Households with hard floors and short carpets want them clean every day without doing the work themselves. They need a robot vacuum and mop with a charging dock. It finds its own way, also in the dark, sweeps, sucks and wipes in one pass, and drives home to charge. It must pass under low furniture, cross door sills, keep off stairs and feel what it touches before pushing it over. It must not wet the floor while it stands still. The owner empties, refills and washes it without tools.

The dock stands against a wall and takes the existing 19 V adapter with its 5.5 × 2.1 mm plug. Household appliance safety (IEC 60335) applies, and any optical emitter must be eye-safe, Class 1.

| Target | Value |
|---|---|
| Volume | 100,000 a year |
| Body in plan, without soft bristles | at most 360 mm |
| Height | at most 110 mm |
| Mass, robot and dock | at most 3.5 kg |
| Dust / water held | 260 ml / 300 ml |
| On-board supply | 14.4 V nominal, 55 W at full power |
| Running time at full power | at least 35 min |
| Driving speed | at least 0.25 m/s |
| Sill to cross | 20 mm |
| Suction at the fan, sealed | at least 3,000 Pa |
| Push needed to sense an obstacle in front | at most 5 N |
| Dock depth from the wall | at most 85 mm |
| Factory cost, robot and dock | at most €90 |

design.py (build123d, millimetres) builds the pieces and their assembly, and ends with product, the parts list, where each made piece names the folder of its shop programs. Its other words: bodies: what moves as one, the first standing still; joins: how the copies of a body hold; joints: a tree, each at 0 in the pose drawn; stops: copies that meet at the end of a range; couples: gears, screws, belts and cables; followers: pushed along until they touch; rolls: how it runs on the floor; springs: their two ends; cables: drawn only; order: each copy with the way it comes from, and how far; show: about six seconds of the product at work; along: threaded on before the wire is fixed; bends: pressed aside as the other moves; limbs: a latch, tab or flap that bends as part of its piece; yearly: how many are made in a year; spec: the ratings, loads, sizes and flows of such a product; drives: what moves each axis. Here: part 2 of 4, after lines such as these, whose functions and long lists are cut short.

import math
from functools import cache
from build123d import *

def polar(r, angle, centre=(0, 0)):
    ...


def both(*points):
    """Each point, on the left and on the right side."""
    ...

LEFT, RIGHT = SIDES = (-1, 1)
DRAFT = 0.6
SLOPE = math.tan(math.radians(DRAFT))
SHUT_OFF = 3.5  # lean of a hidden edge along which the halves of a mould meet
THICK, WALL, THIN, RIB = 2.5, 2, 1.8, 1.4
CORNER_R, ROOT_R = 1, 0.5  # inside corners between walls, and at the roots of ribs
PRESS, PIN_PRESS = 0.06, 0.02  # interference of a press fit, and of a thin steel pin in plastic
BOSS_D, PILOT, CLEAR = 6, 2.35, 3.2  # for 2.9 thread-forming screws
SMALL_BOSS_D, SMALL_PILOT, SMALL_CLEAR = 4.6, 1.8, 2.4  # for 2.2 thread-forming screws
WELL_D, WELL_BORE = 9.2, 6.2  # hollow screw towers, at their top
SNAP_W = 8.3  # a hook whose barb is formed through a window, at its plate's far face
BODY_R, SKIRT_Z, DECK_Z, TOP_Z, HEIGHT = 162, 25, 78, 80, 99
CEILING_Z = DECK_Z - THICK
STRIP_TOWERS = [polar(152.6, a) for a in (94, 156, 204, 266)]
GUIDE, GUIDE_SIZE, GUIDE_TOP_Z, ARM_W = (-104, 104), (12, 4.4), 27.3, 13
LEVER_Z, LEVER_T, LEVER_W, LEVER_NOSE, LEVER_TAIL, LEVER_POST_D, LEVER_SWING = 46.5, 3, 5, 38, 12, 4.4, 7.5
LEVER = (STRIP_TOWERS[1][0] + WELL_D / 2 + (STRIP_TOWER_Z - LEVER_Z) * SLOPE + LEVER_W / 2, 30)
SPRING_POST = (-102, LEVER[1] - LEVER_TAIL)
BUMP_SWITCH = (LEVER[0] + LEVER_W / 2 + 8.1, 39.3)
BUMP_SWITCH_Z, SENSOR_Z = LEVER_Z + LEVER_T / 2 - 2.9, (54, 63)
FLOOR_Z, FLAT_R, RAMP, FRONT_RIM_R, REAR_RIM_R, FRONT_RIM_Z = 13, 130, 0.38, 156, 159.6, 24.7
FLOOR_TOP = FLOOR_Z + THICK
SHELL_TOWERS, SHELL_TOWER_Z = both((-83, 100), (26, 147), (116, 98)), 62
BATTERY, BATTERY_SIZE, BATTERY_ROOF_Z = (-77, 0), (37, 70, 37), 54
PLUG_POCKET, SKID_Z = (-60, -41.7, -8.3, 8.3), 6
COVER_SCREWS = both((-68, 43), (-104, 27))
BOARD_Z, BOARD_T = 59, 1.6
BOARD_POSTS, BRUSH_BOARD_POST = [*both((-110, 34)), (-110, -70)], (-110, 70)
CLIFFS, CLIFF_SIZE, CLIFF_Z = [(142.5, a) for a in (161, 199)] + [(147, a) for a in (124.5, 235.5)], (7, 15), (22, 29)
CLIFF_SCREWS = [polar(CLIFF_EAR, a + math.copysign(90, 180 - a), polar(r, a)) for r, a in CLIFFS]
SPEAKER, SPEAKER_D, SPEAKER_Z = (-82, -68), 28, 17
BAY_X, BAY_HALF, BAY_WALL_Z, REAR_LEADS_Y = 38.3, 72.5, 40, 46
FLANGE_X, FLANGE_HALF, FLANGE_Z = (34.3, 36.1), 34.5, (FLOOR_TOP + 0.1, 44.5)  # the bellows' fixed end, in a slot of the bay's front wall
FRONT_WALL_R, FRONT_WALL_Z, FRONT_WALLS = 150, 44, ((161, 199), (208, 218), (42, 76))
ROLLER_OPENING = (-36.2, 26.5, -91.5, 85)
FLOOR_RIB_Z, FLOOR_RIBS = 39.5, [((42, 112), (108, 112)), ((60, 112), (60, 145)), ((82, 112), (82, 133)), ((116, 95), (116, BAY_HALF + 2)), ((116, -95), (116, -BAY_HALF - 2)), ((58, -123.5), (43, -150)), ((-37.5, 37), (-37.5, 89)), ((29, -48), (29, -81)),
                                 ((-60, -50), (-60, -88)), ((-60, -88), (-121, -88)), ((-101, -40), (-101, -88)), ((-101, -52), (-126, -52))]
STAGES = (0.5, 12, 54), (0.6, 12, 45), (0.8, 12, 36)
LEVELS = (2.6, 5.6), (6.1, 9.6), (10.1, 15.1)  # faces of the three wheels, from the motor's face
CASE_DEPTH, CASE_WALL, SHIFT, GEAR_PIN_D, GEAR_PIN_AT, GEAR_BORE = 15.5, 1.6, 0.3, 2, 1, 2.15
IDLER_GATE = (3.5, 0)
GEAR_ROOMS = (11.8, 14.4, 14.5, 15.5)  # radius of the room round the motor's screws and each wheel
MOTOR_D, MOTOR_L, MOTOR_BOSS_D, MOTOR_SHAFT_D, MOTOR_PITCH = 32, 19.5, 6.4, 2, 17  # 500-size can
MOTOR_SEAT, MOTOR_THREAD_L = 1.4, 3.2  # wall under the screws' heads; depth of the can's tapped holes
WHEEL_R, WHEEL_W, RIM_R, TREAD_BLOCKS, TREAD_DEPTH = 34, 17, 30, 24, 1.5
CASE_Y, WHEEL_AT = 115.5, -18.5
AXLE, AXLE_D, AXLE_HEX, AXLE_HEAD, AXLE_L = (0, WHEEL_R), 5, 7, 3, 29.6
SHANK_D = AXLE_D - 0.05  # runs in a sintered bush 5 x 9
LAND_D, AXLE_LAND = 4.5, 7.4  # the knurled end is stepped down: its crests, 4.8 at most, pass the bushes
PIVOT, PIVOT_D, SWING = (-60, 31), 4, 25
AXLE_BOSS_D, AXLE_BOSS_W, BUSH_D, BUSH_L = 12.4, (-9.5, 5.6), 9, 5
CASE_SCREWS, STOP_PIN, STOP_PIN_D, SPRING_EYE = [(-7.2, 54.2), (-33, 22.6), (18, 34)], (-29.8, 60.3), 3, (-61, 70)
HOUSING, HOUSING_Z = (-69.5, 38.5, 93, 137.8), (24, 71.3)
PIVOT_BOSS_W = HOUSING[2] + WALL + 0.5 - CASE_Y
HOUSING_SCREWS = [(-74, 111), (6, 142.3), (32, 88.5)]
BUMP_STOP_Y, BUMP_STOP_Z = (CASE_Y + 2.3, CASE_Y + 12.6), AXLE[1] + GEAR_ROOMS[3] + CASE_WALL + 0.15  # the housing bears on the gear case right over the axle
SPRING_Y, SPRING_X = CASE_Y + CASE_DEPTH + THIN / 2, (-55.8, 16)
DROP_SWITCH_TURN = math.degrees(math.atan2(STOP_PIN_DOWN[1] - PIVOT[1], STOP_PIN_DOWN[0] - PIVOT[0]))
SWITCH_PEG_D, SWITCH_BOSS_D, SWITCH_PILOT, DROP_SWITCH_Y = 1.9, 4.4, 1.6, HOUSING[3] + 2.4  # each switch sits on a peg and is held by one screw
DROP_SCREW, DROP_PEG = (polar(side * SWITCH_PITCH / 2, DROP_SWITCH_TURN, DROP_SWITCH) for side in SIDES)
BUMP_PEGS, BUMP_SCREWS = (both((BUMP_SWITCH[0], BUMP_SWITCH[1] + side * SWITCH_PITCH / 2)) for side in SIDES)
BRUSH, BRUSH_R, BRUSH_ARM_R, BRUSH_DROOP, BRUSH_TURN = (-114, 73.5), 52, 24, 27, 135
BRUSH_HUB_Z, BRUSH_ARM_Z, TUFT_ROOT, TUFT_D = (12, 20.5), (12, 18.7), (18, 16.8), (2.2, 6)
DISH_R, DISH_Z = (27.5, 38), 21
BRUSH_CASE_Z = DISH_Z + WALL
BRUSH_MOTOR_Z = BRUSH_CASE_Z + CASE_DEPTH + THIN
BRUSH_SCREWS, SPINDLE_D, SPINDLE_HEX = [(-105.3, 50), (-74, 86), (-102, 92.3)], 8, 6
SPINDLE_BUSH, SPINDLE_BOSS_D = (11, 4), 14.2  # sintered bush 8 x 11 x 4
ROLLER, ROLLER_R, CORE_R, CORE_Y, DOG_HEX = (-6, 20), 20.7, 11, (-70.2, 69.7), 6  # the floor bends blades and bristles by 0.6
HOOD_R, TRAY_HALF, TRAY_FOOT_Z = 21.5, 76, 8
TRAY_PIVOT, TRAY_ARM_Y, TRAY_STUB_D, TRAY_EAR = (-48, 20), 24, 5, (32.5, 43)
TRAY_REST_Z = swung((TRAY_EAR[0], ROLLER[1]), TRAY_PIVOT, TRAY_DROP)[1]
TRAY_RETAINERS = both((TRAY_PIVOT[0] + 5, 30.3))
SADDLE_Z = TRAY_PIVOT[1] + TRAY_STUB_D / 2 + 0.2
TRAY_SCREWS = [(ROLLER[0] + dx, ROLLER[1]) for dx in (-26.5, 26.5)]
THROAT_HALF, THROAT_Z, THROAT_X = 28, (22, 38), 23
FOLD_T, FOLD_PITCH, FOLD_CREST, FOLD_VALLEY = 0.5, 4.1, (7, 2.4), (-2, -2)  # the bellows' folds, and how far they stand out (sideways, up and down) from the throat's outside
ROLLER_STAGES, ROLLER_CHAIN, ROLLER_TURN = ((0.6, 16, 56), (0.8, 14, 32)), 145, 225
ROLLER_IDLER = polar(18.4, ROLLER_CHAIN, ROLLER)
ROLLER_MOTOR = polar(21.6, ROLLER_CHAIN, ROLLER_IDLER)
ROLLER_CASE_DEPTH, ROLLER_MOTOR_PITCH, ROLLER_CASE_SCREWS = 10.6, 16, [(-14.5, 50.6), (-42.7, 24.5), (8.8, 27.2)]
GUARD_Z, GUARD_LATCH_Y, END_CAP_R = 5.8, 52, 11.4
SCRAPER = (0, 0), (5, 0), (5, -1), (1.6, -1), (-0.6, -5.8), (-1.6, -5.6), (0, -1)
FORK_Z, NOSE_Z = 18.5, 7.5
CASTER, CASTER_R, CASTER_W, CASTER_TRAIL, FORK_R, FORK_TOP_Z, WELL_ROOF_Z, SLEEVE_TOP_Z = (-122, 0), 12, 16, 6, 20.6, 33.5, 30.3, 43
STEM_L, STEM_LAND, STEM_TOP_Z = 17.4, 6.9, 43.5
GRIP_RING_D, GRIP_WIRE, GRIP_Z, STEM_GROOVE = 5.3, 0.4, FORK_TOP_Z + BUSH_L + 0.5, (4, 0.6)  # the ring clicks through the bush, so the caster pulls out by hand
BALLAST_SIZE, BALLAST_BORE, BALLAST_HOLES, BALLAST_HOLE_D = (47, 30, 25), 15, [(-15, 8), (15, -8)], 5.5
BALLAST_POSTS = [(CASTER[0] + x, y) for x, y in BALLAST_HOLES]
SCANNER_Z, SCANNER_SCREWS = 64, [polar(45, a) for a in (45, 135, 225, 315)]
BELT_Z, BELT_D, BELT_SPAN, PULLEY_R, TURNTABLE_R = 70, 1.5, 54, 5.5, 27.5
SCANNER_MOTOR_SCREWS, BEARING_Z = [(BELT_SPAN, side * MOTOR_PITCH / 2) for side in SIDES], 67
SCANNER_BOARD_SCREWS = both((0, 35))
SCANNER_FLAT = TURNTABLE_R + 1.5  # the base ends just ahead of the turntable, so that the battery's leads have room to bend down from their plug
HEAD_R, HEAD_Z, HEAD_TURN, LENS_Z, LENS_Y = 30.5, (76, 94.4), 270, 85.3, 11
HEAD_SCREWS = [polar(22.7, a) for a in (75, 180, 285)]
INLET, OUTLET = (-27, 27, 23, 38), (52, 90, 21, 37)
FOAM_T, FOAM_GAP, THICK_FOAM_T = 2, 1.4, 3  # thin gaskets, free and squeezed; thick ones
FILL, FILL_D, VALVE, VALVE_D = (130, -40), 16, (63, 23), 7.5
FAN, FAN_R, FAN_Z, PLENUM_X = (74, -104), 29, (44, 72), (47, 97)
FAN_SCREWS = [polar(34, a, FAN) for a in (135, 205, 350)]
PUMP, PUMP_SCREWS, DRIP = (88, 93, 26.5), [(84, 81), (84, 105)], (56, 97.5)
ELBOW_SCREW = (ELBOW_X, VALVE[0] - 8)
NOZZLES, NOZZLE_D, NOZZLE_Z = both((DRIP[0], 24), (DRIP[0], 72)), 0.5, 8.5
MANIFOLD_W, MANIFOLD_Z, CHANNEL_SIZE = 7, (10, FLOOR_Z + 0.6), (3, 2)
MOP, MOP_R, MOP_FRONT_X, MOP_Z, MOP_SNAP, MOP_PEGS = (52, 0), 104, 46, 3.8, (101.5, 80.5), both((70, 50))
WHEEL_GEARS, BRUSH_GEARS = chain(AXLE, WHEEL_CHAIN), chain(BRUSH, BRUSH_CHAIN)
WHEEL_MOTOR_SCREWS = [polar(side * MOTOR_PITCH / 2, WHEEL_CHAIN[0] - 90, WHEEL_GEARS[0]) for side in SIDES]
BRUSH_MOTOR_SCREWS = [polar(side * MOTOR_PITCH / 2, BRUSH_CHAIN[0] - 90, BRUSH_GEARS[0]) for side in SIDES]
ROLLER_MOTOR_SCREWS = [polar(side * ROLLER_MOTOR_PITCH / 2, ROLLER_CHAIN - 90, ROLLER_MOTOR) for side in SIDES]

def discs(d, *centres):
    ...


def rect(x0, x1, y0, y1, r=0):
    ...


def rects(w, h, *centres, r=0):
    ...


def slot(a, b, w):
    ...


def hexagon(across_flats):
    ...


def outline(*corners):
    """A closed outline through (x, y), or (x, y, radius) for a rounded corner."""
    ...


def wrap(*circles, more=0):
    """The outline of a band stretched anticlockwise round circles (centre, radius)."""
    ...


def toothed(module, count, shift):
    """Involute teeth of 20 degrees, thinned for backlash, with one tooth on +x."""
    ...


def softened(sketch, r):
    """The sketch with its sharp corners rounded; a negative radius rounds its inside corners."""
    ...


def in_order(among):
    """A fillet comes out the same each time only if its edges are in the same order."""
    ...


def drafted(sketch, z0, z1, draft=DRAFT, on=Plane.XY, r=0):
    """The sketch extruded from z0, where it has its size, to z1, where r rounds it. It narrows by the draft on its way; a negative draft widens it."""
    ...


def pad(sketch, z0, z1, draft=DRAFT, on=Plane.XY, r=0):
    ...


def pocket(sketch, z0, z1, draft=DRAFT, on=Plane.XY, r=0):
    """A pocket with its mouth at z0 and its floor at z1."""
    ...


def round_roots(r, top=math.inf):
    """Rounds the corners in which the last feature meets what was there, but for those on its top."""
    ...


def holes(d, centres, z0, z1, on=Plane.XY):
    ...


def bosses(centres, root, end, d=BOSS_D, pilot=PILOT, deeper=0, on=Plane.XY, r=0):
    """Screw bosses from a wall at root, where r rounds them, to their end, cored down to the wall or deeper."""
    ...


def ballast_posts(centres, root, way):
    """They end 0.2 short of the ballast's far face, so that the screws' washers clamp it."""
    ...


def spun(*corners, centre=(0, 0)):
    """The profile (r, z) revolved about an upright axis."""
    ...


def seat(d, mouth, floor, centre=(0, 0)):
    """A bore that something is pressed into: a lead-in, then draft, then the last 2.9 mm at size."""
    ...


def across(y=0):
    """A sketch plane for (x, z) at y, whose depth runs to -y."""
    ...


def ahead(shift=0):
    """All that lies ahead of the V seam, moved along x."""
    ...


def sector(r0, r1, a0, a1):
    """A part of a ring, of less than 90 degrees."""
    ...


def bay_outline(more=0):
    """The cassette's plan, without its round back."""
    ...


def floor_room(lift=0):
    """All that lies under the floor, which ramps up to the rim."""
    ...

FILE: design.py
def brush_dish(lift=0):
    return spun((0, FLOOR_Z), (0, DISH_Z + lift), (DISH_R[0] + lift / 3, DISH_Z + lift), (DISH_R[1] + 1.8 * lift, FLOOR_Z), centre=BRUSH)


def caster_room():
    r = FORK_R + 1
    return spun((0, 0), (r + 0.3, 0), (r, 28.5, 1), (5.6, 28.5), (5.5, FORK_TOP_Z), (0, FORK_TOP_Z), centre=CASTER) + seat(BUSH_D - PRESS, FORK_TOP_Z, FORK_TOP_Z + 0.1 + BUSH_L, CASTER) + drafted(discs(GRIP_RING_D + 0.7, CASTER), FORK_TOP_Z, GRIP_Z + 0.6, 0)


def battery_outline(more=0):
    """The pack, and behind it the pocket in which a finger reaches its plug."""
    x0, x1, y0, y1 = PLUG_POCKET
    return rects(BATTERY_SIZE[0] + 2 * more, BATTERY_SIZE[1] + 2 * more, BATTERY, r=0.2 + more) + rect(x0 - 9, x1 + more, y0 - more, y1 + more, 0.2 + more)


def battery_cover_outline(more=0):
    return battery_outline(2.2 + more) + [slot(at, (at[0] + 8, at[1]) if at[0] < -100 else (at[0], at[1] * 0.8), 7 + 2 * more) for at in COVER_SCREWS]


def wheel_outline(side, inset=0):
    x0, x1, y0, y1 = HOUSING
    return rect(x0 + inset, x1 - inset, side * (y0 + inset), side * (y1 - inset), 4 - inset)


def screw_wells():
    """Towers that screws go up through: (centres, top)."""
    return (SHELL_TOWERS, SHELL_TOWER_Z), (both(*HOUSING_SCREWS), HOUSING_Z[0]), (BRUSH_SCREWS[1:2], BRUSH_CASE_Z)


def chassis_rooms():
    """The hollows that open downward."""
    return [brush_dish(), caster_room(), drafted(softened(battery_outline(0.7), 1.4), FLOOR_Z, BATTERY_ROOF_Z, r=THIN / 2), drafted(battery_cover_outline(0.2), FLOOR_Z, FLOOR_Z + THIN, 0),
            *[drafted(wheel_outline(side, WALL), HOUSING_Z[0], FLOOR_Z - 1, -DRAFT) for side in SIDES],
            *[drafted(discs(WELL_BORE, *centres), top - WALL, FLOOR_Z - 1, -DRAFT) for centres, top in screw_wells()],
            drafted(discs(SMALL_PILOT, *COVER_SCREWS), FLOOR_Z + THIN, FLOOR_Z + 9),
            drafted(discs(WELL_D - 4.6, *BOARD_POSTS), BOARD_Z - 10.5, FLOOR_Z - 1, -DRAFT), drafted(cliff_outlines(0.25), CLIFF_Z[1] - 2.5, FLOOR_Z - 1, -DRAFT)]


def cliff_place(r, angle):
    return Location((*polar(r, angle), 0), (0, 0, angle + 180 * (angle > 180)))


def cliff_outlines(more):
    return Sketch() + [cliff_place(*at) * rects(CLIFF_SIZE[0] + 2 * more, CLIFF_SIZE[1] + 2 * more, r=1 + more) for at in CLIFFS]


def plenum_outline(more=0):
    return rect(PLENUM_X[0] - more, PLENUM_X[1] + more, FAN[1], -60) + discs(PLENUM_X[1] - PLENUM_X[0] + 2 * more, (sum(PLENUM_X) / 2, FAN[1])) - bay_outline(1)


def duct_seal_outline(more=0):
    return plenum_outline(2.2 + more) - plenum_outline(-0.8 - more) - bay_outline(2.8 - more) - discs(BOSS_D + 0.3 - more, *FAN_SCREWS)


def manifold_outline(more=0):
    return slot(DRIP, min(NOZZLES), MANIFOLD_W + 2 * more)


def keel():
    return drafted(rect(100, 170, -BAY_HALF - 2.2, BAY_HALF + 2.2), 30, 0)


def elbow_hole():
    return drafted(discs(4.2, VALVE), BAY_X - 3, BAY_X + 1, 0, Plane.YZ)


def standing(sketch, top):
    """A drafted post or wall that stands on the floor and has the sketch's size at its top."""
    return drafted(sketch, top, FLOOR_Z, -DRAFT)


def footed(shape, r=CORNER_R):
    """What stands on the floor, with its root rounded into it."""
    ground = floor_room(THICK - 0.04)
    whole = ground + shape
    return whole.fillet(r, in_order(new_edges(ground, shape, combined=whole))) - floor_room(THICK - 0.02)


@cache
def make_chassis():
    (gx, gy), (px, pz), cover_top, switch_z = GUIDE, TRAY_PIVOT, FLOOR_Z + THIN + WALL, BUMP_SWITCH_Z
    lever_top, saddle_top = LEVER_Z + LEVER_T + 0.2, SADDLE_Z
    with BuildPart() as chassis:
        # floor, with a low rim under the bumper and a higher one inside the shell
        pad(discs(2 * FRONT_RIM_R), FLOOR_Z, FRONT_RIM_Z, 0)
        pad(discs(2 * REAR_RIM_R) - ahead(0.5), FLOOR_Z, SKIRT_Z + 1.2, 0)
        add(drafted(discs(340), FLOOR_Z, 40, 0) - floor_room(THICK), mode=Mode.SUBTRACT)
        add(brush_dish(WALL) & drafted(discs(2 * FRONT_RIM_R - 0.4), 0, 40, 0))
        # cassette bay and the fan's plenum
        bay = drafted(bay_outline(2.5) & discs(2 * REAR_RIM_R - 0.2), FLOOR_Z, BAY_WALL_Z)
        add([bay, footed(bay) & drafted(discs(2 * (REAR_RIM_R - WALL)), FLOOR_Z, TOP_Z)])
        add(footed(standing(rect(FLANGE_X[0] - 1.6, BAY_X - 1, -FLANGE_HALF - 2, FLANGE_HALF + 2, 0.5), BAY_WALL_Z), 0.8))
        pad(rect(100, 170, -BAY_HALF - 0.6, BAY_HALF + 0.6) & discs(2 * BODY_R), FLOOR_Z, FLOOR_TOP, 0)
        add(footed(standing(plenum_outline(RIB), BAY_WALL_Z), RIB / 2))
        plenum = drafted(softened(plenum_outline() - bay_outline(2.1), 1.5), BAY_WALL_Z, FLOOR_Z) - floor_room(THICK)
        add(plenum.fillet(RIB / 2, plenum.edges().filter_by_position(Axis.Z, 0, FLOOR_TOP + 3)), mode=Mode.SUBTRACT)
        pocket(bay_outline(0.3), BAY_WALL_Z, FLOOR_TOP, r=CORNER_R)
        pocket(rect(OUTLET[0] - 1, OUTLET[1] + 1, -BAY_HALF - 4, -60), BAY_WALL_Z, OUTLET[2] - 1)
        pocket(rect(FLANGE_X[0] - 0.2, FLANGE_X[1] + 0.2, -FLANGE_HALF - 0.2, FLANGE_HALF + 0.2), BAY_WALL_Z, FLOOR_TOP)
        pocket(rect(FLANGE_X[0] - 4, BAY_X + 1, 1.7 - FLANGE_HALF, FLANGE_HALF - 1.7), BAY_WALL_Z, FLOOR_TOP + 2)
        # caster well, battery bay, wheel curbs, screw towers and the cliff sensors' collars
        pad(battery_cover_outline(1.6), FLOOR_Z, cover_top, 0)
        pad(softened(battery_outline(2.5), -1.2), FLOOR_Z, BATTERY_ROOF_Z + THIN, r=WALL)
        round_roots(THIN / 2)
        curbs = wheel_outline(LEFT) + wheel_outline(RIGHT)
        add(footed(drafted(curbs, HOUSING_Z[0], FLOOR_Z, -DRAFT) + drafted(curbs, HOUSING_Z[0], BAY_WALL_Z)) & drafted(discs(2 * BODY_R), FLOOR_Z, HOUSING_Z[0], 0))
        add(footed(spun((0, FLOOR_Z), (FORK_R + 3, FLOOR_Z), (FORK_R + 2.7, WELL_ROOF_Z, 2.5), (7.2, WELL_ROOF_Z), (7.1, FORK_TOP_Z + 1.6), (6.3, FORK_TOP_Z + 2.6), (6.2, FORK_TOP_Z + BUSH_L + 1.8), (4.5, FORK_TOP_Z + BUSH_L + 1.8), (4.4, SLEEVE_TOP_Z), (0, SLEEVE_TOP_Z), centre=CASTER), 1.4))
        tall, *short = (standing(discs(WELL_D, *centres), top) for centres, top in screw_wells())
        add(footed(tall, 0.8))
        add([*short, standing(discs(SMALL_BOSS_D, *COVER_SCREWS), FLOOR_Z + 10.5), standing(cliff_outlines(1.4) + discs(SMALL_BOSS_D, *CLIFF_SCREWS), CLIFF_Z[1])])
        # bumper guides, lever posts, spring posts and switch pedestals
        add([standing(rects(*GUIDE_SIZE, *both(GUIDE), r=1), GUIDE_TOP_Z),
             standing(rects(RIB, ARM_W, *both((gx - 3.5, gy), (gx + 3.5, gy))), SKIRT_Z - 0.1),
             standing(discs(LEVER_POST_D, *both(LEVER)), lever_top),
             standing(rects(8, 1.1, *both(LEVER)), LEVER_Z - 0.1),
             standing(discs(2.8, *both(SPRING_POST)), lever_top + 3),
             standing(rects(6.5, 1.1, *both((SPRING_POST[0] + 1.6, SPRING_POST[1]))), LEVER_Z - 1),
             standing(rects(2.4, 10, *both(BUMP_SWITCH)) + discs(SWITCH_BOSS_D, *BUMP_SCREWS), switch_z),
             drafted(discs(SWITCH_PEG_D, *BUMP_PEGS), switch_z, switch_z + 2.9, 0)])
        # saddles and rests of the roller tray; posts for board, fan and pump; the speaker's seat and the drip spout
        add(footed(standing(discs(BOSS_D, *FAN_SCREWS), BAY_WALL_Z) + standing(discs(SMALL_BOSS_D, *PUMP_SCREWS), PUMP[2] - 1), 0.8))
        add([standing(rects(11, 3, *both((px - 0.5, TRAY_RETAINERS[1][1]))) + discs(SMALL_BOSS_D, *TRAY_RETAINERS), saddle_top),
             standing(rects(5, WALL, *both((TRAY_EAR[0] - 2, TRAY_EAR[1]))), TRAY_REST_Z),
             standing(discs(WELL_D - 1.6, *BOARD_POSTS), BOARD_Z - 9),
             standing(discs(SMALL_BOSS_D + 0.4, *BOARD_POSTS), BOARD_Z),
             standing(discs(SMALL_BOSS_D, ELBOW_SCREW), VALVE[1]),
             standing(discs(2.2, *[(x, BAY_HALF + 1) for x in (OUTLET[0] - 4, OUTLET[1] + 4, 132)]), BAY_WALL_Z - 1),  # beads that hold the cassette against its outlet gasket
             spun((SPEAKER_D / 2 - 2, FLOOR_Z), (SPEAKER_D / 2 + 1.5, FLOOR_Z), (SPEAKER_D / 2 + 1.4, SPEAKER_Z + 2), (SPEAKER_D / 2 + 0.1, SPEAKER_Z + 2), (SPEAKER_D / 2 + 0.1, SPEAKER_Z), (SPEAKER_D / 2 - 1.9, SPEAKER_Z), centre=SPEAKER),
             drafted(discs(3, DRIP), FLOOR_TOP, FLOOR_TOP + 4, 1)])
        add([footed(standing(softened(ribs, -1.5), FLOOR_RIB_Z), ROOT_R) for ribs in (Sketch() + [slot(a, b, 1.3) for a, b in FLOOR_RIBS]).faces()])
        add([footed(standing(softened(sector(FRONT_WALL_R, FRONT_WALL_R + 1.6, *ends), 0.6), FRONT_WALL_Z), 0.8) for ends in FRONT_WALLS])  # keep dust out behind the bumper
        ballast_posts(BALLAST_POSTS, WELL_ROOF_Z, 1)
        # hollows
        add(floor_room() - keel(), mode=Mode.SUBTRACT)
        add([*chassis_rooms(), elbow_hole(), drafted(discs(2 * GEAR_ROOMS[3] + 5, BRUSH), BRUSH_CASE_Z, SKIRT_Z, 0),
             *[drafted(outline((px - 2.75, 30), (px - 2.6, pz - 2.6, 2.4), (px + 2.6, pz - 2.6, 2.4), (px + 2.75, 30)), side * TRAY_ARM_Y, side * 34, 0, across()) for side in SIDES],
             drafted(manifold_outline(0.1), FLOOR_Z, MANIFOLD_Z[1], 0),
             drafted(duct_seal_outline(0.2), BAY_WALL_Z, BAY_WALL_Z - FOAM_GAP, 0),
             drafted(cliff_outlines(0.15), CLIFF_Z[1], CLIFF_Z[1] - 2.5, 0)], mode=Mode.SUBTRACT)
        # openings for roller, mop hooks and pegs, sound, the battery's lead and the driver at the bumper's screws
        sound = [SPEAKER, *[polar(r, 360 * k / n, SPEAKER) for r, n in ((4.6, 6), (9.2, 12)) for k in range(n)]]
        add([drafted(rect(*ROLLER_OPENING, 3) + discs(4.2, *MOP_PEGS) + discs(2.5, *sound), FLOOR_Z, FLOOR_TOP + 1, 0), drafted(rects(3, 9, *both(MOP_SNAP)), FLOOR_Z, FLOOR_TOP + 3, 0),
             drafted(rect(-54, -42.5, -7.3, 7.3, 2), BATTERY_ROOF_Z, BATTERY_ROOF_Z + THIN, 0),
             drafted(Sketch() + [slot((x, y), (1.1 * x, 1.1 * y), WELL_BORE + 1.5) for x, y in STRIP_TOWERS], FLOOR_Z, SKIRT_Z, 0)], mode=Mode.SUBTRACT)
        # screw holes, pilots and bores
        add([drafted(discs(CLEAR, *SHELL_TOWERS, *both(*HOUSING_SCREWS)) + discs(SMALL_CLEAR, *BRUSH_SCREWS) + discs(SPINDLE_BOSS_D + 0.2, BRUSH) + discs(AXLE_D + 0.3, CASTER) + discs(1.2, DRIP), FLOOR_Z, SHELL_TOWER_Z, 0),
             *[drafted(discs(SMALL_PILOT, *centres), top, top - depth) for centres, top, depth in ((both(GUIDE), GUIDE_TOP_Z, 6.8), (both(LEVER), lever_top, 12), (CLIFF_SCREWS, CLIFF_Z[1], 8), ([ELBOW_SCREW], VALVE[1], 7.5), (TRAY_RETAINERS, saddle_top, 7.5), (BOARD_POSTS, BOARD_Z, 9), (PUMP_SCREWS, PUMP[2] - 1, 9))],
             drafted(discs(SWITCH_PILOT, *BUMP_SCREWS), switch_z, switch_z - 9),
             drafted(discs(PILOT + 0.05, *FAN_SCREWS), BAY_WALL_Z, BAY_WALL_Z - 19)], mode=Mode.SUBTRACT)
    return chassis.part


@cache
def make_battery_cover():
    with BuildPart() as cover:
        pad(battery_cover_outline(), FLOOR_Z, FLOOR_Z + THIN, 0)
        pad(rects(RIB, 60, *[(BATTERY[0] + side * 9.3, 0) for side in SIDES]), FLOOR_Z + THIN, BATTERY_ROOF_Z - BATTERY_SIZE[2] - 0.1, 0)
        end = PLUG_POCKET[1] + 2
        ramp = drafted(outline((end - 26, FLOOR_Z), (end - 2.5, SKID_Z), (end + 1, SKID_Z), (end + 1, FLOOR_Z)), -20, 20, 0, across())
        add(ramp & drafted(rects(30, 1.6, *both((end - 14.8, 7))), FLOOR_Z, SKID_Z))  # skids that lift the roller's guard over a threshold
        holes(SMALL_CLEAR, COVER_SCREWS, FLOOR_Z, FLOOR_Z + THIN)
    return cover.part


@cache
def make_ballast():
    length, width, high = BALLAST_SIZE
    with BuildPart() as block:
        pad(rects(length, width, r=1), 0, high, 0)
        holes(BALLAST_BORE, [(0, 0)], 0, high)
        holes(BALLAST_HOLE_D, BALLAST_HOLES, 0, high)
    return block.part


@cache
def make_bumper_lever():
    """About its post: the nose on +y lies on the bumper, the spring hooks into the tail."""
    with BuildPart() as lever:
        pad(slot((0, -LEVER_TAIL), (0, LEVER_NOSE), LEVER_W) + discs(LEVER_POST_D + 3.4), 0, LEVER_T, 0)
        holes(LEVER_POST_D + 0.3, [(0, 0)], 0, LEVER_T)
        holes(1.8, [(0, -LEVER_TAIL)], 0, LEVER_T)
    return lever.part


# ---------------------------------------------------------------- gears; z runs from the motor's face
def gear(stage, which, z0, z1):
    """The teeth of a stage's pinion (1) or wheel (2)."""
    pad(toothed(stage[0], stage[which], SHIFT if which == 1 else -SHIFT), z0, z1, 0)


@cache
def make_motor_pinion():
    with BuildPart() as pinion:
        gear(STAGES[0], 1, LEVELS[0][0] - 0.4, LEVELS[0][1] + 1)
        holes(MOTOR_SHAFT_D - PRESS, [(0, 0)], 0, 9)
    return pinion.part


def idler(k):
    (z0, z1), (_, end) = LEVELS[k], LEVELS[k + 1]
    root = STAGES[k][0] * (STAGES[k][2] / 2 - 1.6)
    with BuildPart() as part:
        gear(STAGES[k], 2, z0, z1)
        pocket(discs(2 * root - 3.4) - discs(6) - discs(2.2, IDLER_GATE), z0, z1 - 1.6, 0)  # the gate has a lobe of the hub, clear of the boss that the hub runs on
        gear(STAGES[k + 1], 1, z1, end + 0.2)
        holes(GEAR_BORE, [(0, 0)], z0, end + 0.2)
    return part.part


@cache
def make_first_gear():
    return idler(0)


@cache
def make_second_gear():
    return idler(1)


@cache
def make_axle_gear():
    z0, z1 = LEVELS[2]
    with BuildPart() as part:
        gear(STAGES[2], 2, z0, z1)
        pocket(discs(22.5) - discs(11.5), z1, z0 + WALL, 0)
        pad(discs(9.2), z0, AXLE_BOSS_W[1] + 0.2, 1)
        pocket(hexagon(AXLE_HEX + 0.1), z1, z1 - AXLE_HEAD, 0)
        holes(AXLE_D, [(0, 0)], 0, z1)
    return part.part


def pin_profile(length, land):
    """Corners (r, z) of a shank that hangs from z = 0, from its tip up: a lead-in, the knurled land and its shoulder."""
    return (0, -length), (LAND_D / 2 - 0.4, -length), (LAND_D / 2, 0.4 - length), (LAND_D / 2, land - length), (SHANK_D / 2, land + 0.5 - length)


@cache
def make_axle():
    with BuildPart() as axle:
        add(spun(*pin_profile(AXLE_L, AXLE_LAND), (SHANK_D / 2, 0), (0, 0)))
        pad(hexagon(AXLE_HEX), 0, AXLE_HEAD, 0)
    return axle.part


# ---------------------------------------------------------------- wheel module; the left one, in (x, z, outboard)
def gear_room(centres, order, more=0):
    return wrap(*[(centres[k], GEAR_ROOMS[k]) for k in order], more=more)


def arm_outline(more):
    motor, _, second, axle = zip(WHEEL_GEARS, GEAR_ROOMS)
    return wrap(motor, (PIVOT, 3.4), second, axle, more=more) + discs(SMALL_BOSS_D + 1.4, *CASE_SCREWS) + discs(STOP_PIN_D + 4.4, STOP_PIN)


@cache
def make_left_gear_case():
    motor, first, second, _ = WHEEL_GEARS
    boss0, boss1 = AXLE_BOSS_W
    with BuildPart() as case:
        pad(arm_outline(CASE_WALL + 0.4), 0, THIN)
        pad(gear_room(WHEEL_GEARS, range(4), CASE_WALL + 0.15), THIN, CASE_DEPTH)
        pad(discs(SMALL_BOSS_D, *CASE_SCREWS) + discs(STOP_PIN_D + 3, STOP_PIN) + discs(PIVOT_D + 3.6, PIVOT), CASE_DEPTH, THIN, -DRAFT)
        pad(slot(PIVOT, polar(-4, 90, first), RIB), THIN, CASE_DEPTH - 2)
        pocket(gear_room(WHEEL_GEARS, range(4), (CASE_DEPTH - THIN) * SLOPE), CASE_DEPTH, THIN, r=CASE_WALL / 2)
        for sketch, end in ((discs(PIVOT_D + 4, PIVOT), PIVOT_BOSS_W), (discs(AXLE_BOSS_D, AXLE), boss0), (discs(AXLE_BOSS_D, AXLE), boss1)):
            pad(sketch, THIN / 2, end)
            round_roots(CASE_WALL / 2)
        pad(discs(5, first), THIN, LEVELS[0][0] - 0.2, 0)
        pad(discs(5, second), THIN / 2, LEVELS[1][0] - 0.2)
        round_roots(ROOT_R)
        add([seat(BUSH_D - PRESS, boss0, boss0 + BUSH_L, AXLE), seat(BUSH_D - PRESS, boss1, boss1 - BUSH_L, AXLE)], mode=Mode.SUBTRACT)
        pocket(discs(BUSH_D - 1.5, AXLE), boss0, boss1, -DRAFT)
        pocket(discs(PIVOT_D + 0.2, PIVOT), PIVOT_BOSS_W, CASE_DEPTH, -0.5)  # the arm bears on its pin at this bore's narrow end and in the cover, 40 apart
        holes(MOTOR_BOSS_D + 0.1, [motor], 0, THIN)
        holes(2.8, WHEEL_MOTOR_SCREWS, 0, THIN)
        holes(5.4, WHEEL_MOTOR_SCREWS, MOTOR_SEAT, THIN + 1)
        holes(GEAR_PIN_D - PIN_PRESS, [first, second], GEAR_PIN_AT, CASE_DEPTH)
        pocket(discs(SMALL_PILOT, *CASE_SCREWS), CASE_DEPTH, THIN + 1)
        holes(STOP_PIN_D - 1.5 * PIN_PRESS, [STOP_PIN], CASE_DEPTH, CASE_DEPTH - 6)
        pocket(discs(STOP_PIN_D - 0.6, STOP_PIN), CASE_DEPTH - 6, THIN)
    return case.part


@cache
def make_left_gear_cover():
    _, first, second, _ = WHEEL_GEARS
    top = CASE_DEPTH + THIN
    with BuildPart() as cover:
        pad(arm_outline(CASE_WALL + 0.2) + slot(polar(8, 135, WHEEL_GEARS[0]), SPRING_EYE, 7), CASE_DEPTH, top, 0)
        pad(discs(5, first), CASE_DEPTH, LEVELS[1][1] + 0.4)
        pad(discs(PIVOT_D + 4, PIVOT), top, HOUSING[3] - WALL - 0.4 - CASE_Y, 0)
        pad(discs(4.5, first, second), top, top + 0.8, 10)
        holes(GEAR_PIN_D + 0.1, [first, second], 0, top - 0.2)
        pocket(discs(12, AXLE) - discs(7.2, AXLE), CASE_DEPTH, CASE_DEPTH + 0.4, 10)  # the mark of the axle gear's gate runs clear in this groove
        holes(PIVOT_D + 0.2, [PIVOT], 0, 25)
        holes(STOP_PIN_D + 0.2, [STOP_PIN], 0, top)
        holes(SMALL_CLEAR, [*CASE_SCREWS, SPRING_EYE], 0, top)
    return cover.part


def mirrored(part, plane):
    with BuildPart() as other:
        mirror(part, plane)
    return other.part


@cache
def make_right_gear_case():
    return mirrored(make_left_gear_case(), Plane.XY)


@cache
def make_right_gear_cover():
    return mirrored(make_left_gear_cover(), Plane.XY)


def stop_slot():
    """The curved slot in which the stop pin swings. It ends the drop; at its top the pin stays free."""
    radius, start = math.dist(STOP_PIN, PIVOT), DROP_SWITCH_TURN
    with BuildSketch() as sketch:
        with BuildLine() as path:
            CenterArc(PIVOT, radius, start + 0.2, SWING + 1.5)
        SlotArc(path.line.edge(), STOP_PIN_D + 0.3)
    return sketch.sketch

def housing_side_holes(reach=9):
    """Holes for the pivot pin in the inner and the outer wall, the stop slot and the pilot for the switch's screw."""
    _, _, y0, y1 = HOUSING
    pivot = discs(PIVOT_D - 2 * PIN_PRESS, PIVOT)
    return drafted(pivot, y0 - reach, y0 + 3, 0, across()), drafted(pivot + stop_slot() + discs(SWITCH_PILOT, DROP_SCREW), y1 - 3, y1 + reach, 0, across())


def encoder_notch():
    return drafted(rect(-55.8, -27, -HOUSING[2] - 4, 0), HOUSING_Z[0], 66)


@cache
def make_left_wheel_housing():
    (z0, z1), y1 = HOUSING_Z, HOUSING[3]
    ears = [(x, -y) for x, y in HOUSING_SCREWS]
    with BuildPart() as housing:
        pad(wheel_outline(LEFT), z0, z1)
        fillet(housing.faces().sort_by(Axis.Z)[-1].edges(), 2)
        pad(discs(WELL_D, *ears), z0, z0 + WALL, 0)
        pad(discs(BOSS_D, *ears), z0, z0 + 10.5)
        pad(discs(SWITCH_BOSS_D, DROP_SCREW) + discs(3, DROP_PEG), y1 - 1, DROP_SWITCH_Y, 0, across())
        pad(discs(SWITCH_PEG_D, DROP_PEG), DROP_SWITCH_Y, DROP_SWITCH_Y + 2.9, 0, across())
        pocket(wheel_outline(LEFT, WALL), z0, z1 - THIN, r=CORNER_R)
        pad(softened(rect(AXLE[0] - 1.1, AXLE[0] + 1.1, -BUMP_STOP_Y[0], -BUMP_STOP_Y[1]) + slot(*[(x, -sum(BUMP_STOP_Y) / 2) for x in (AXLE[0], HOUSING[1] - 1.9)], 1.7), -CORNER_R), z1 - THIN / 2, BUMP_STOP_Z)
        round_roots(0.7, BUMP_STOP_Z)
        pocket(gear_room(WHEEL_GEARS, range(4), CASE_WALL + 0.15), THIN, CASE_DEPTH, on=across(-CASE_Y))  # the stop's foot has the shape of the gear case
        pocket(discs(PILOT, *ears), z0, z0 + 9)
        pocket(rect(SPRING_EYE[0] - 4.5, SPRING_X[1] + 0.2, -SPRING_Y - 3.4, -SPRING_Y + 3.4, 0.5), z1, z1 - THIN - CORNER_R, 0)  # the spring's slot, through the roof and the rounded corner under it
        holes(2, [(SPRING_X[1] + 3, -SPRING_Y)], z1, z1 - THIN)
        add([encoder_notch(), *housing_side_holes()], mode=Mode.SUBTRACT)
    return housing.part


@cache
def make_right_wheel_housing():
    return mirrored(make_left_wheel_housing(), Plane.XZ)


@cache
def make_wheel():
    """A cup whose web faces inboard; its rim overlaps the axle boss, against hair."""
    hub = AXLE_BOSS_W[0] - WHEEL_AT - 0.2
    with BuildPart() as wheel:
        add(spun((0, 0), (RIM_R, 0), (RIM_R - 0.2, WHEEL_W), (RIM_R - THIN + 0.1, WHEEL_W), (RIM_R - THIN - 0.1, WALL, CORNER_R), (5.1, WALL, CORNER_R), (5, hub), (0, hub)))
        with BuildSketch() as spokes:
            with PolarLocations((RIM_R + 3) / 2, 6):
                Rectangle(RIM_R - 5, 1.2)
        pad(spokes.sketch, WALL - 0.5, hub - 1)
        round_roots(ROOT_R, hub - 1)
        add([seat(LAND_D - PRESS, end, hub / 2) for end in (0, hub)], mode=Mode.SUBTRACT)
    return wheel.part


@cache
def make_tyre():
    """Two rows of tread blocks, half a pitch apart."""
    base, half = WHEEL_R - TREAD_DEPTH, WHEEL_W / 2
    with BuildPart() as tyre:
        add(spun((RIM_R, 0), (base + 0.2, 0), (WHEEL_R, 2.5), (WHEEL_R, WHEEL_W - 2.5), (base + 0.2, WHEEL_W), (RIM_R - 0.2, WHEEL_W)))
        for end, start in ((0, 0), (WHEEL_W, 180 / TREAD_BLOCKS)):
            with BuildSketch() as grooves:
                with PolarLocations(base + 2, TREAD_BLOCKS, start):
                    Rectangle(4, 2.6)
            pocket(grooves.sketch, end, half)
    return tyre.part


# ---------------------------------------------------------------- side brush
@cache
def make_brush_case():
    """. The spindle leaves through its floor; the motor stands on its cover."""
    _, first, second, _ = BRUSH_GEARS
    z0, floor, top = BRUSH_CASE_Z, BRUSH_CASE_Z + THIN, BRUSH_MOTOR_Z - THIN
    with BuildPart() as case:
        pad(softened(gear_room(BRUSH_GEARS, (3, 1, 0, 2), CASE_WALL) + [slot((x, y), (x, y + (BRUSH[1] - y) / 3), SMALL_BOSS_D + 0.4) for x, y in BRUSH_SCREWS], -CASE_WALL / 2), z0, top)
        pocket(gear_room(BRUSH_GEARS, (3, 1, 0, 2), (top - floor) * SLOPE), top, floor, r=CASE_WALL / 2)
        pad(discs(SPINDLE_BOSS_D, BRUSH), z0, floor - SPINDLE_BUSH[1], 0)
        pad(discs(5, first), floor - 0.5, BRUSH_MOTOR_Z - LEVELS[1][1] - 0.4)
        round_roots(ROOT_R)
        add(seat(SPINDLE_BUSH[0] - PRESS, floor, floor - SPINDLE_BUSH[1], BRUSH), mode=Mode.SUBTRACT)
        pad(discs(4.5, first), z0, z0 - GEAR_PIN_AT, 10)
        holes(GEAR_PIN_D - PIN_PRESS, [first, second], z0, top)
        for end in (z0, top):
            pocket(discs(SMALL_PILOT, *BRUSH_SCREWS), end, z0 + 8.5)
    return case.part


@cache
def make_brush_cover():
    motor, first, second, _ = BRUSH_GEARS
    z0, z1 = BRUSH_MOTOR_Z - THIN, BRUSH_MOTOR_Z
    with BuildPart() as cover:
        pad(gear_room(BRUSH_GEARS, (3, 1, 0, 2), CASE_WALL - 0.1) + discs(SMALL_BOSS_D + 0.4, *BRUSH_SCREWS), z0, z1, 0)
        pad(discs(5, first), z0, z1 - LEVELS[0][0] + 0.2, 0)
        pad(discs(5, second), z0, z1 - LEVELS[1][0] + 0.2)
        pad(discs(5, BRUSH), z0, z1 - LEVELS[2][0] + 0.2)  # holds the spindle down, and carries the pin that is its upper bearing
        holes(GEAR_PIN_D - PIN_PRESS, [BRUSH], 0, z1 - GEAR_PIN_AT - 0.1)
        bosses([BRUSH_BOARD_POST], z1, BOARD_Z, SMALL_BOSS_D + 0.4, SMALL_PILOT)
        holes(GEAR_PIN_D + 0.1, [first, second], 0, z1 - GEAR_PIN_AT)
        holes(MOTOR_BOSS_D + 0.1, [motor], z0, z1)
        holes(2.8, BRUSH_MOTOR_SCREWS, z0, z1)
        holes(5.4, BRUSH_MOTOR_SCREWS, z0, z1 - MOTOR_SEAT)
        holes(SMALL_CLEAR, BRUSH_SCREWS, z0, z1)
    return cover.part


@cache
def make_brush_spindle():
    """The last wheel of the train, its journal and the hexagon for the brush."""
    (z0, z1), hub_top, end = LEVELS[2], BRUSH_MOTOR_Z - BRUSH_HUB_Z[1], BRUSH_MOTOR_Z - BRUSH_HUB_Z[0] - WALL - 1.5
    with BuildPart() as spindle:
        gear(STAGES[2], 2, z0, z1)
        pocket(discs(22.5) - discs(SPINDLE_D), z0, z1 - WALL, 0)
        pad(discs(SPINDLE_D + 3), z1, CASE_DEPTH - 0.1, 0)
        pad(discs(SPINDLE_D - 0.15), z1, hub_top, 0)
        pad(hexagon(SPINDLE_HEX), hub_top, end)
        holes(GEAR_BORE, [(0, 0)], z0, end - 7)
        pocket(discs(SMALL_PILOT), end, end - 7)
    return spindle.part


def tuft_plane(k):
    """At the root of a tuft, looking along it."""
    return Plane(Location((0, 0, 0), (0, 0, 120 * k)) * Location((TUFT_ROOT[0], 0, TUFT_ROOT[1]), (0, 90 + BRUSH_DROOP, 0)))


@cache
def brush_hub_blank():
    (z0, z1), (arm0, arm1) = BRUSH_HUB_Z, BRUSH_ARM_Z
    with BuildPart() as hub:
        add(spun((0, z0), (9.5, z0), (9, z1, 1.5), (0, z1)))
        with BuildSketch() as arms:
            with PolarLocations((BRUSH_ARM_R + 6) / 2, 3):
                RectangleRounded(BRUSH_ARM_R - 6, 4.2, 1)
        pad(arms.sketch, arm0, arm1, 1)
        pocket(hexagon(SPINDLE_HEX + 0.25), z1, z0 + WALL + 1.5)
        pocket(discs(5.5), z0, z0 + WALL, 1)
        pocket(discs(15.4) - discs(10), z0, z1 - WALL, 1)
        holes(SMALL_CLEAR, [(0, 0)], z0, z1)
    return hub.part


@cache
def make_brush_hub():
    with BuildPart() as hub:
        add(brush_hub_blank())
        for k in range(3):
            holes(TUFT_D[0], [(0, 0)], 0, 12, tuft_plane(k))
    return hub.part


# ---------------------------------------------------------------- roller unit
def hood_profile(r, lean):
    """A round hood over two skirts, which lean out by so much at their feet."""
    x, z = ROLLER
    with BuildSketch() as sketch:
        with BuildLine():
            ThreePointArc((x + r, z), (x, z + r), (x - r, z))
            Polyline((x - r, z), (x - r - lean, TRAY_FOOT_Z), (x + r + lean, TRAY_FOOT_Z), (x + r, z))
        make_face()
    return sketch.sketch


def tray_chamber():
    room = drafted(hood_profile(HOOD_R, 0.15), -TRAY_HALF, TRAY_HALF, 0, across()) & drafted(rect(-60, 60, THIN - TRAY_HALF, TRAY_HALF - THIN), TRAY_FOOT_Z, 50)
    ends = room.edges().filter_by(lambda edge: abs(edge.center().Y) > CORE_Y[1] and edge.center().Z > TRAY_FOOT_Z + 1)
    return room.fillet(THIN / 2, ends)


def throat_bore():
    return drafted(rect(-THROAT_HALF, THROAT_HALF, *THROAT_Z, 3), THROAT_X, ROLLER[0] + 6, 1, Plane.YZ)


def tray_end_holes():
    """The pilot for the gear case with its two screw holes, on the left."""
    return drafted(discs(19.55, ROLLER), TRAY_HALF - 3, TRAY_HALF, 0, across()) + drafted(discs(PILOT, *TRAY_SCREWS), TRAY_HALF, TRAY_HALF - 9, DRAFT, across())


def end_cap_outline(play=0):
    (x, z), r = ROLLER, END_CAP_R + play
    with BuildSketch() as sketch:
        with BuildLine():
            ThreePointArc((x + r, z), (x, z + r), (x - r, z))
            Polyline((x - r, z), (x - r - 0.2, TRAY_FOOT_Z), (x + r + 0.2, TRAY_FOOT_Z), (x + r, z))
        make_face()
    return sketch.sketch


@cache
def make_roller_tray():
    (x, z), outer, (px, _) = ROLLER, HOOD_R + THIN, TRAY_PIVOT
    with BuildPart() as tray:
        pad(hood_profile(outer, -0.15), -TRAY_HALF, TRAY_HALF, 0, across())
        pad(rect(x, THROAT_X, -THROAT_HALF - 2.1, THROAT_HALF + 2.1), z, THROAT_Z[1] + 2)
        pad(rect(THROAT_X - 4.9, THROAT_X - 3.5, -THROAT_HALF - 3.4, THROAT_HALF + 3.4), z, THROAT_Z[1] + 3.3)  # shoulder for the bellows
        pad(discs(BOSS_D, *TRAY_SCREWS) + rects(2 * outer + 3, 4, ROLLER), TRAY_HALF, TRAY_HALF - 10.5, 0, across())
        for end in (z - 3.5, z + 6):
            pad(rects(x - HOOD_R - px + 4, 3, *both(((x - HOOD_R + px - 4) / 2, TRAY_ARM_Y))), z, end)  # arms
        for side in SIDES:
            pad(discs(TRAY_STUB_D, TRAY_PIVOT), side * TRAY_ARM_Y, side * (TRAY_ARM_Y + 8.5), 0, across())
        pad(rects(18, 7, *both((TRAY_EAR[0] - 9, TRAY_EAR[1]))), z, z + WALL, 0)  # ears that end its drop on the chassis
        pad(rects(2 * outer + 3.4, 9, *both((x, GUARD_LATCH_Y))), z, z - WALL, 0)  # catches for the guard
        add([tray_chamber(), throat_bore(), tray_end_holes(), drafted(end_cap_outline(0.1), -TRAY_HALF, 3 - TRAY_HALF, 0, across())], mode=Mode.SUBTRACT)
    return tray.part


@cache
def make_throat_bellows():
    """Along +z from the tray's throat to the cassette: a stretched cuff, two thin, deep folds that take the tray's float, a flange that the chassis holds, and a thin lip that the cassette presses back by 1.2."""
    w, h, length, middle = 2 * THROAT_HALF + 4, THROAT_Z[1] - THROAT_Z[0] + 4, BAY_X + 1.5 - THROAT_X, sum(THROAT_Z) / 2
    front, back = (x - THROAT_X for x in FLANGE_X)
    cuff, neck, flank = (-0.2, -0.2), (-0.6, -0.6), 0.9 * FOLD_T
    folds = [(1.5 + k * FOLD_PITCH + z, bulge, FOLD_T, way * flank) for k, (start, end) in enumerate(((cuff, FOLD_VALLEY), (FOLD_VALLEY, neck)))
             for z, bulge, way in ((0, start, -1), (1.1, FOLD_CREST, -1), (1.6, FOLD_CREST, 1), (2.7, end, 1))]
    stations = (-3.5, cuff, 1.2, 0), (0, cuff, 1.2, 0), *folds, (back + 0.5, neck, 0.8, 0), (length - 1.5, (0.6, 0.6), 0.6, 0), (length, (1.3, 1.3), 0.6, 0)  # z, bulge, wall across and along the axis
    with BuildPart() as bellows:
        pad(rect(-FLANGE_HALF, FLANGE_HALF, FLANGE_Z[0] - middle, FLANGE_Z[1] - middle, 0.5), front, back, 0)
        for mode, outside in ((Mode.ADD, 1), (Mode.SUBTRACT, 0)):
            for z, (wider, higher), thick, along in stations:
                wall = outside * thick
                with BuildSketch(Plane.XY.offset(z + outside * along)):
                    RectangleRounded(w + 2 * (wider + wall), h + 2 * (higher + wall), 0.4 + wall + max(higher, 0))
            loft(ruled=True, mode=mode)
    return bellows.part


def roller_room(more=0):
    return wrap((ROLLER, 13.9), (ROLLER_IDLER, 18.6), (ROLLER_MOTOR, 11.3), (ROLLER_IDLER, 18.6), more=more)


def roller_case_outline(more):
    return roller_room(more) + discs(SMALL_BOSS_D + 0.8, *ROLLER_CASE_SCREWS)


@cache
def make_roller_gear_case():
    """In (x, z, outboard) from the tray's left end."""
    with BuildPart() as case:
        pad(roller_case_outline(CASE_WALL + 0.3) + slot(polar(10, 0, ROLLER), TRAY_SCREWS[1], 8), 0, THIN, 1)
        pad(roller_room(CASE_WALL + 0.2) + discs(SMALL_BOSS_D + 0.3, *ROLLER_CASE_SCREWS), THIN, ROLLER_CASE_DEPTH, 1)
        pocket(roller_room(0.15), ROLLER_CASE_DEPTH, THIN, 1, r=CASE_WALL / 2)
        pad(discs(19.2, ROLLER), 0, -5.2)
        add(seat(16 - PRESS, -5.2, -0.2, ROLLER), mode=Mode.SUBTRACT)
        holes(13.5, [ROLLER], -1, THIN)
        holes(10.1, [ROLLER_MOTOR], 0, THIN)
        holes(2.8, ROLLER_MOTOR_SCREWS, 0, THIN)
        holes(5.4, ROLLER_MOTOR_SCREWS, MOTOR_SEAT, THIN + 1)
        holes(CLEAR, TRAY_SCREWS, 0, THIN)
        holes(GEAR_PIN_D - PIN_PRESS, [ROLLER_IDLER], 0, THIN)
        pocket(discs(9, ROLLER_IDLER) - discs(4.4, ROLLER_IDLER), THIN, THIN - 0.5, 10)  # the mark of the idler's gate runs clear in this groove
        pocket(discs(SMALL_PILOT, *ROLLER_CASE_SCREWS), ROLLER_CASE_DEPTH, THIN)
    return case.part


@cache
def make_roller_gear_cover():
    z0, z1 = ROLLER_CASE_DEPTH, ROLLER_CASE_DEPTH + CASE_WALL
    with BuildPart() as cover:
        pad(roller_case_outline(CASE_WALL), z0, z1, 0)
        pad(discs(4.5, ROLLER_IDLER), z1, z1 + 1, 10)
        holes(GEAR_PIN_D + 0.1, [ROLLER_IDLER], z0, z1)
        holes(SMALL_CLEAR, ROLLER_CASE_SCREWS, z0, z1)
    return cover.part


@cache
def make_roller_pinion():
    with BuildPart() as pinion:
        gear(ROLLER_STAGES[0], 1, 6.2, 10.2)
        holes(2.3 - PRESS, [(0, 0)], 0, 12)
    return pinion.part


@cache
def make_roller_idler():
    with BuildPart() as part:
        gear(ROLLER_STAGES[0], 2, 6.8, ROLLER_CASE_DEPTH - 0.6)
        pocket(discs(28) - discs(6), ROLLER_CASE_DEPTH - 0.6, 8.4, 0)
        pad(discs(5), 8.4, ROLLER_CASE_DEPTH - 0.15, 0)
        gear(ROLLER_STAGES[1], 1, THIN + 0.15, 6.8)
        holes(GEAR_BORE, [(0, 0)], 0, 12)
    return part.part


@cache
def make_roller_gear():
    """The last wheel, its journal for the bearing, and the hexagon dog that turns the roller."""
    with BuildPart() as part:
        gear(ROLLER_STAGES[1], 2, 2.2, 6.4)
        pocket(discs(19) - discs(8), 6.4, 4.2, 0)
        pad(discs(10), 2.2, -0.2, 0)
        pad(discs(8 + PRESS), -0.2, -5.2, 0)
        pad(hexagon(DOG_HEX), -5.2, -9.7, 1)
        pocket(discs(3.4), 6.4, -8, 1)
    return part.part


def strip_root(play):
    """The T-shaped root of a blade or bristle strip, on +x."""
    return rect(6.4 - play, 8.6 + play, -2.1 - play, 2.1 + play) + rect(8, CORE_R + 0.5, -1 - play, 1 + play)


@cache
def make_roller_core():
    """An extrusion with four T-slots and a hexagon bore, along z."""
    with BuildPart() as core:
        with BuildSketch():
            Circle(CORE_R)
            add(hexagon(DOG_HEX + 0.15), mode=Mode.SUBTRACT)
            with PolarLocations(0, 4):
                add(strip_root(-PRESS / 2), mode=Mode.SUBTRACT)
        extrude(amount=CORE_Y[1] - CORE_Y[0])
    return core.part


@cache
def make_roller_blade():
    with BuildPart() as blade:
        pad(strip_root(0) + outline((CORE_R + 0.5, -1), (16, -0.6), (ROLLER_R - 0.1, 1.6), (ROLLER_R - 0.6, 2.3), (15.6, 0.8), (CORE_R + 0.5, 1)), 0, CORE_Y[1] - CORE_Y[0], 0)
    return blade.part


@cache
def make_roller_plug():
    """Along z from the core's end: a hexagon in the core, a flange against hair, and the journal."""
    with BuildPart() as plug:
        add(spun((0, 0), (10, 0), (10, 1.3), (5, 1.3), (5, 2.3), (4 + PRESS / 2, 2.3), (4 + PRESS / 2, 6.9), (3.7, 7.3), (0, 7.3)))
        pad(hexagon(DOG_HEX + 0.15 + PRESS), 0, -6, 0)
        pocket(discs(3.6), 7.3, -4.4, 1)
    return plug.part


@cache
def make_roller_end_cap():
    """In (x, z), with its depth along -y: holds the idle bearing and fills the slot in the tray's end."""
    y = CORE_Y[1] + 2.3
    with BuildPart() as cap:
        pad(end_cap_outline(), -y, -y - 7)
        add(seat(16 - PRESS, -y, -y - 5, ROLLER), mode=Mode.SUBTRACT)
        holes(13, [ROLLER], -y, -y - 5.6)
        pocket(discs(3.4, *[(ROLLER[0] + side * 8.3, TRAY_FOOT_Z + 3.2) for side in SIDES]), -y, -y - 5.6, 1)
    return cap.part


def guard_latch(side):
    """Profile (x, z) of a latch that hooks over the tray's catch; its ramp lets go under a pull of about 9 N."""
    x, z, inner = *ROLLER, HOOD_R + THIN + 1.85
    return outline(*[(x + side * u, v) for u, v in ((inner, GUARD_Z + 1), (inner + 1.5, GUARD_Z + 1), (inner + 1.2, z + 3), (inner + 0.5, z + 3), (inner - 0.7, z + 0.9), (inner - 0.7, z + 0.5), (inner - 0.15, z + 0.03))])


def guard_windows():
    return rects(2.2, 8, *both(*[(ROLLER[0] + side * (HOOD_R + THIN + 0.75), GUARD_LATCH_Y) for side in SIDES]))


@cache
def make_roller_guard():
    x, top, end = ROLLER[0], TRAY_FOOT_Z, CORE_Y[1] + 9.5
    with BuildPart() as guard:
        pad(rect(x - 28, ROLLER_OPENING[1] - 2, -TRAY_HALF + 0.3, end + 2.5, 3), GUARD_Z, top, 0)
        pocket(rect(x - 17.5, x + 17.5, CORE_Y[0] - 1, CORE_Y[1] + 1.8, 3), GUARD_Z, top, 0)
        pad(rect(x - 9, x + 9, end, end + WALL), top, top + 9)  # keeps the end cap in
        pad(rects(5, THIN, *[(x + side * 17, TRAY_HALF - 1.5 * THIN - 0.2) for side in SIDES]), top, top + 3, 2)  # lugs inside the tray's end wall
        for y in (-GUARD_LATCH_Y, GUARD_LATCH_Y):
            for side in SIDES:
                add(drafted(guard_latch(side), -5, 5, 0, across(y)) & drafted(rects(80, SNAP_W, (x, y)), GUARD_Z, 30, SHUT_OFF))
        pocket(guard_windows(), GUARD_Z, top)
    return guard.part


@cache
def make_scraper():
    """A rubber profile under the guard's rear edge, along z."""
    with BuildPart() as scraper:
        pad(outline(*SCRAPER), 0, CORE_Y[1] - CORE_Y[0], 0)
    return scraper.part


# ---------------------------------------------------------------- caster
def fork_room():
    return spun((0, 0), (FORK_R - 1.3, 0), (FORK_R - 1.6, 25.5, 2), (0, 25.5))


@cache
def make_caster_fork():
    with BuildPart() as fork:
        add(spun((0, FORK_Z), (FORK_R, FORK_Z), (FORK_R - 0.2, 27.3, 3), (4.3, 27.3), (4.2, FORK_TOP_Z), (0, FORK_TOP_Z)))
        add(fork_room(), mode=Mode.SUBTRACT)
        cheeks = drafted(rects(2 * FORK_R, 2.2, *both((0, CASTER_W / 2 + 1.3))), 26, 7) & drafted(wrap(((CASTER_TRAIL, CASTER_R), 4), ((9, 26), 3), ((-8, 26), 3)), -12, 12, 0, across())
        add(cheeks)
        round_roots(0.8)
        back = CASTER_TRAIL - CASTER_R - 1
        nose = drafted(outline((0.3 - FORK_R, FORK_Z), (back - 2.5, NOSE_Z), (back + 1, NOSE_Z), (back + 1, 26), (1.2 - FORK_R, 26)), -2, 2, 0, across())
        add(nose & drafted(rect(-FORK_R - 1, back, -1.1, 1.1), 26, NOSE_Z))  # lifts the small wheel on to a threshold of 20
        holes(3 - 1.5 * PIN_PRESS, [(CASTER_TRAIL, CASTER_R)], -12, 12, across())
        add([seat(LAND_D - 2 * PIN_PRESS, end, FORK_TOP_Z - 4) for end in (25.4, FORK_TOP_Z)], mode=Mode.SUBTRACT)
    return fork.part


@cache
def make_caster_wheel():
    half = CASTER_W / 2
    with BuildPart() as wheel:
        with BuildSketch(Plane.XZ):
            with BuildLine():
                ThreePointArc((CASTER_R - 2.5, -half), (CASTER_R, 0), (CASTER_R - 2.5, half))
                Polyline((CASTER_R - 2.5, half), (CASTER_R - 3.6, half), (CASTER_R - 3.8, 1), (3.3, 1), (3.2, half), (1.7, half), (1.6, 0), (1.7, -half), (3.2, -half), (3.3, -1), (CASTER_R - 3.8, -1), (CASTER_R - 3.6, -half), (CASTER_R - 2.5, -half))
            make_face()
        revolve()
    return wheel.part


def stem_profile():
    return *pin_profile(STEM_L, STEM_LAND), (SHANK_D / 2, -1), (SHANK_D / 2 - 0.6, 0), (0, 0)


@cache
def make_caster_stem():
    with BuildPart() as stem:
        add(spun(*stem_profile()))
        pocket(discs(AXLE_D + 1) - discs(STEM_GROOVE[0]), GRIP_Z - STEM_TOP_Z - STEM_GROOVE[1] / 2, GRIP_Z - STEM_TOP_Z + STEM_GROOVE[1] / 2, 0)
    return stem.part


# ---------------------------------------------------------------- scanner, about its own axis
@cache
def make_scanner_base():
    z0, z1 = SCANNER_Z, SCANNER_Z + WALL
    with BuildPart() as base:
        pad((wrap(((0, 0), 33), ((BELT_SPAN, 0), 13)) & rect(-SCANNER_FLAT, 2 * BELT_SPAN, -BELT_SPAN, BELT_SPAN)) + [slot((x / 2, y / 2), (x, y), 11.5) for x, y in SCANNER_SCREWS] + slot(*SCANNER_BOARD_SCREWS, 7), z0, z1)
        bosses(SCANNER_BOARD_SCREWS, z1, z0 + 6.5, SMALL_BOSS_D, SMALL_PILOT, WALL, r=0.7)
        pad(discs(BOSS_D + 4, *SCANNER_SCREWS), z1 - 0.5, CEILING_Z - WALL)  # collars that press the guard to the deck
        round_roots(ROOT_R)
        pocket(discs(BOSS_D + 0.7, *SCANNER_SCREWS), CEILING_Z - WALL, z1 + 0.2, r=0.25)
        add(spun((0, z0), (14.1, z0), (14, BEARING_Z), (12.5 + PRESS / 2, BEARING_Z, 0.25), (12.5 + PRESS / 2, BEARING_Z + 2.9), (12.47, BEARING_Z + 6.5), (12.1, BEARING_Z + 7), (0, BEARING_Z + 7)))
        round_roots(0.8)
        pocket(discs(21.4), z0, BEARING_Z + 7)
        holes(CLEAR, SCANNER_SCREWS, z0, z1 + 1)
        holes(6.1, [(BELT_SPAN, 0)], z0, z1)
        holes(2.2, SCANNER_MOTOR_SCREWS, z0, z1)
        holes(4.2, [(22.7, 0)], z0, z1)  # for the light barrier
    return base.part


def belt_groove(r):
    """A vee in which the cord's middle lies at radius r."""
    return (r + 0.9, BELT_Z - 1.5), (r - BELT_D / 2, BELT_Z - 0.45), (r - BELT_D / 2, BELT_Z + 0.45), (r + 0.9, BELT_Z + 1.5)


@cache
def make_turntable():
    """. The ribs between its bearing seat and its pulley rim are counted for speed. Shoulders and the guard's roof keep it and its bearing in place."""
    z0, deck, bore = BEARING_Z + 0.3, BEARING_Z + 7, (37 - PRESS) / 2
    with BuildPart() as table:
        add(spun((16.8, deck), (bore, deck), (bore, deck - 2.9), (bore + 0.05, z0 + 0.4), (bore + 0.4, z0), (20.1, z0), (20.2, deck, ROOT_R), (25.2, deck, ROOT_R), (25.3, z0), (TURNTABLE_R + 0.9, z0), *belt_groove(TURNTABLE_R), (TURNTABLE_R + 0.9, deck - 1.5),
                 (TURNTABLE_R - 0.3, deck - 1), (TURNTABLE_R - 0.3, deck), (HEAD_R, deck), (HEAD_R, HEAD_Z[0]), (16.8, HEAD_Z[0])))
        with BuildSketch() as ribs:
            with PolarLocations(22.7, 12, 0):
                Rectangle(6, 1.2)
        pad(ribs.sketch - discs(9, *HEAD_SCREWS), deck + 0.5, z0 + 0.5)
        round_roots(0.4, z0 + 0.5)
        holes(SMALL_CLEAR, HEAD_SCREWS, deck, HEAD_Z[0])
    return table.part
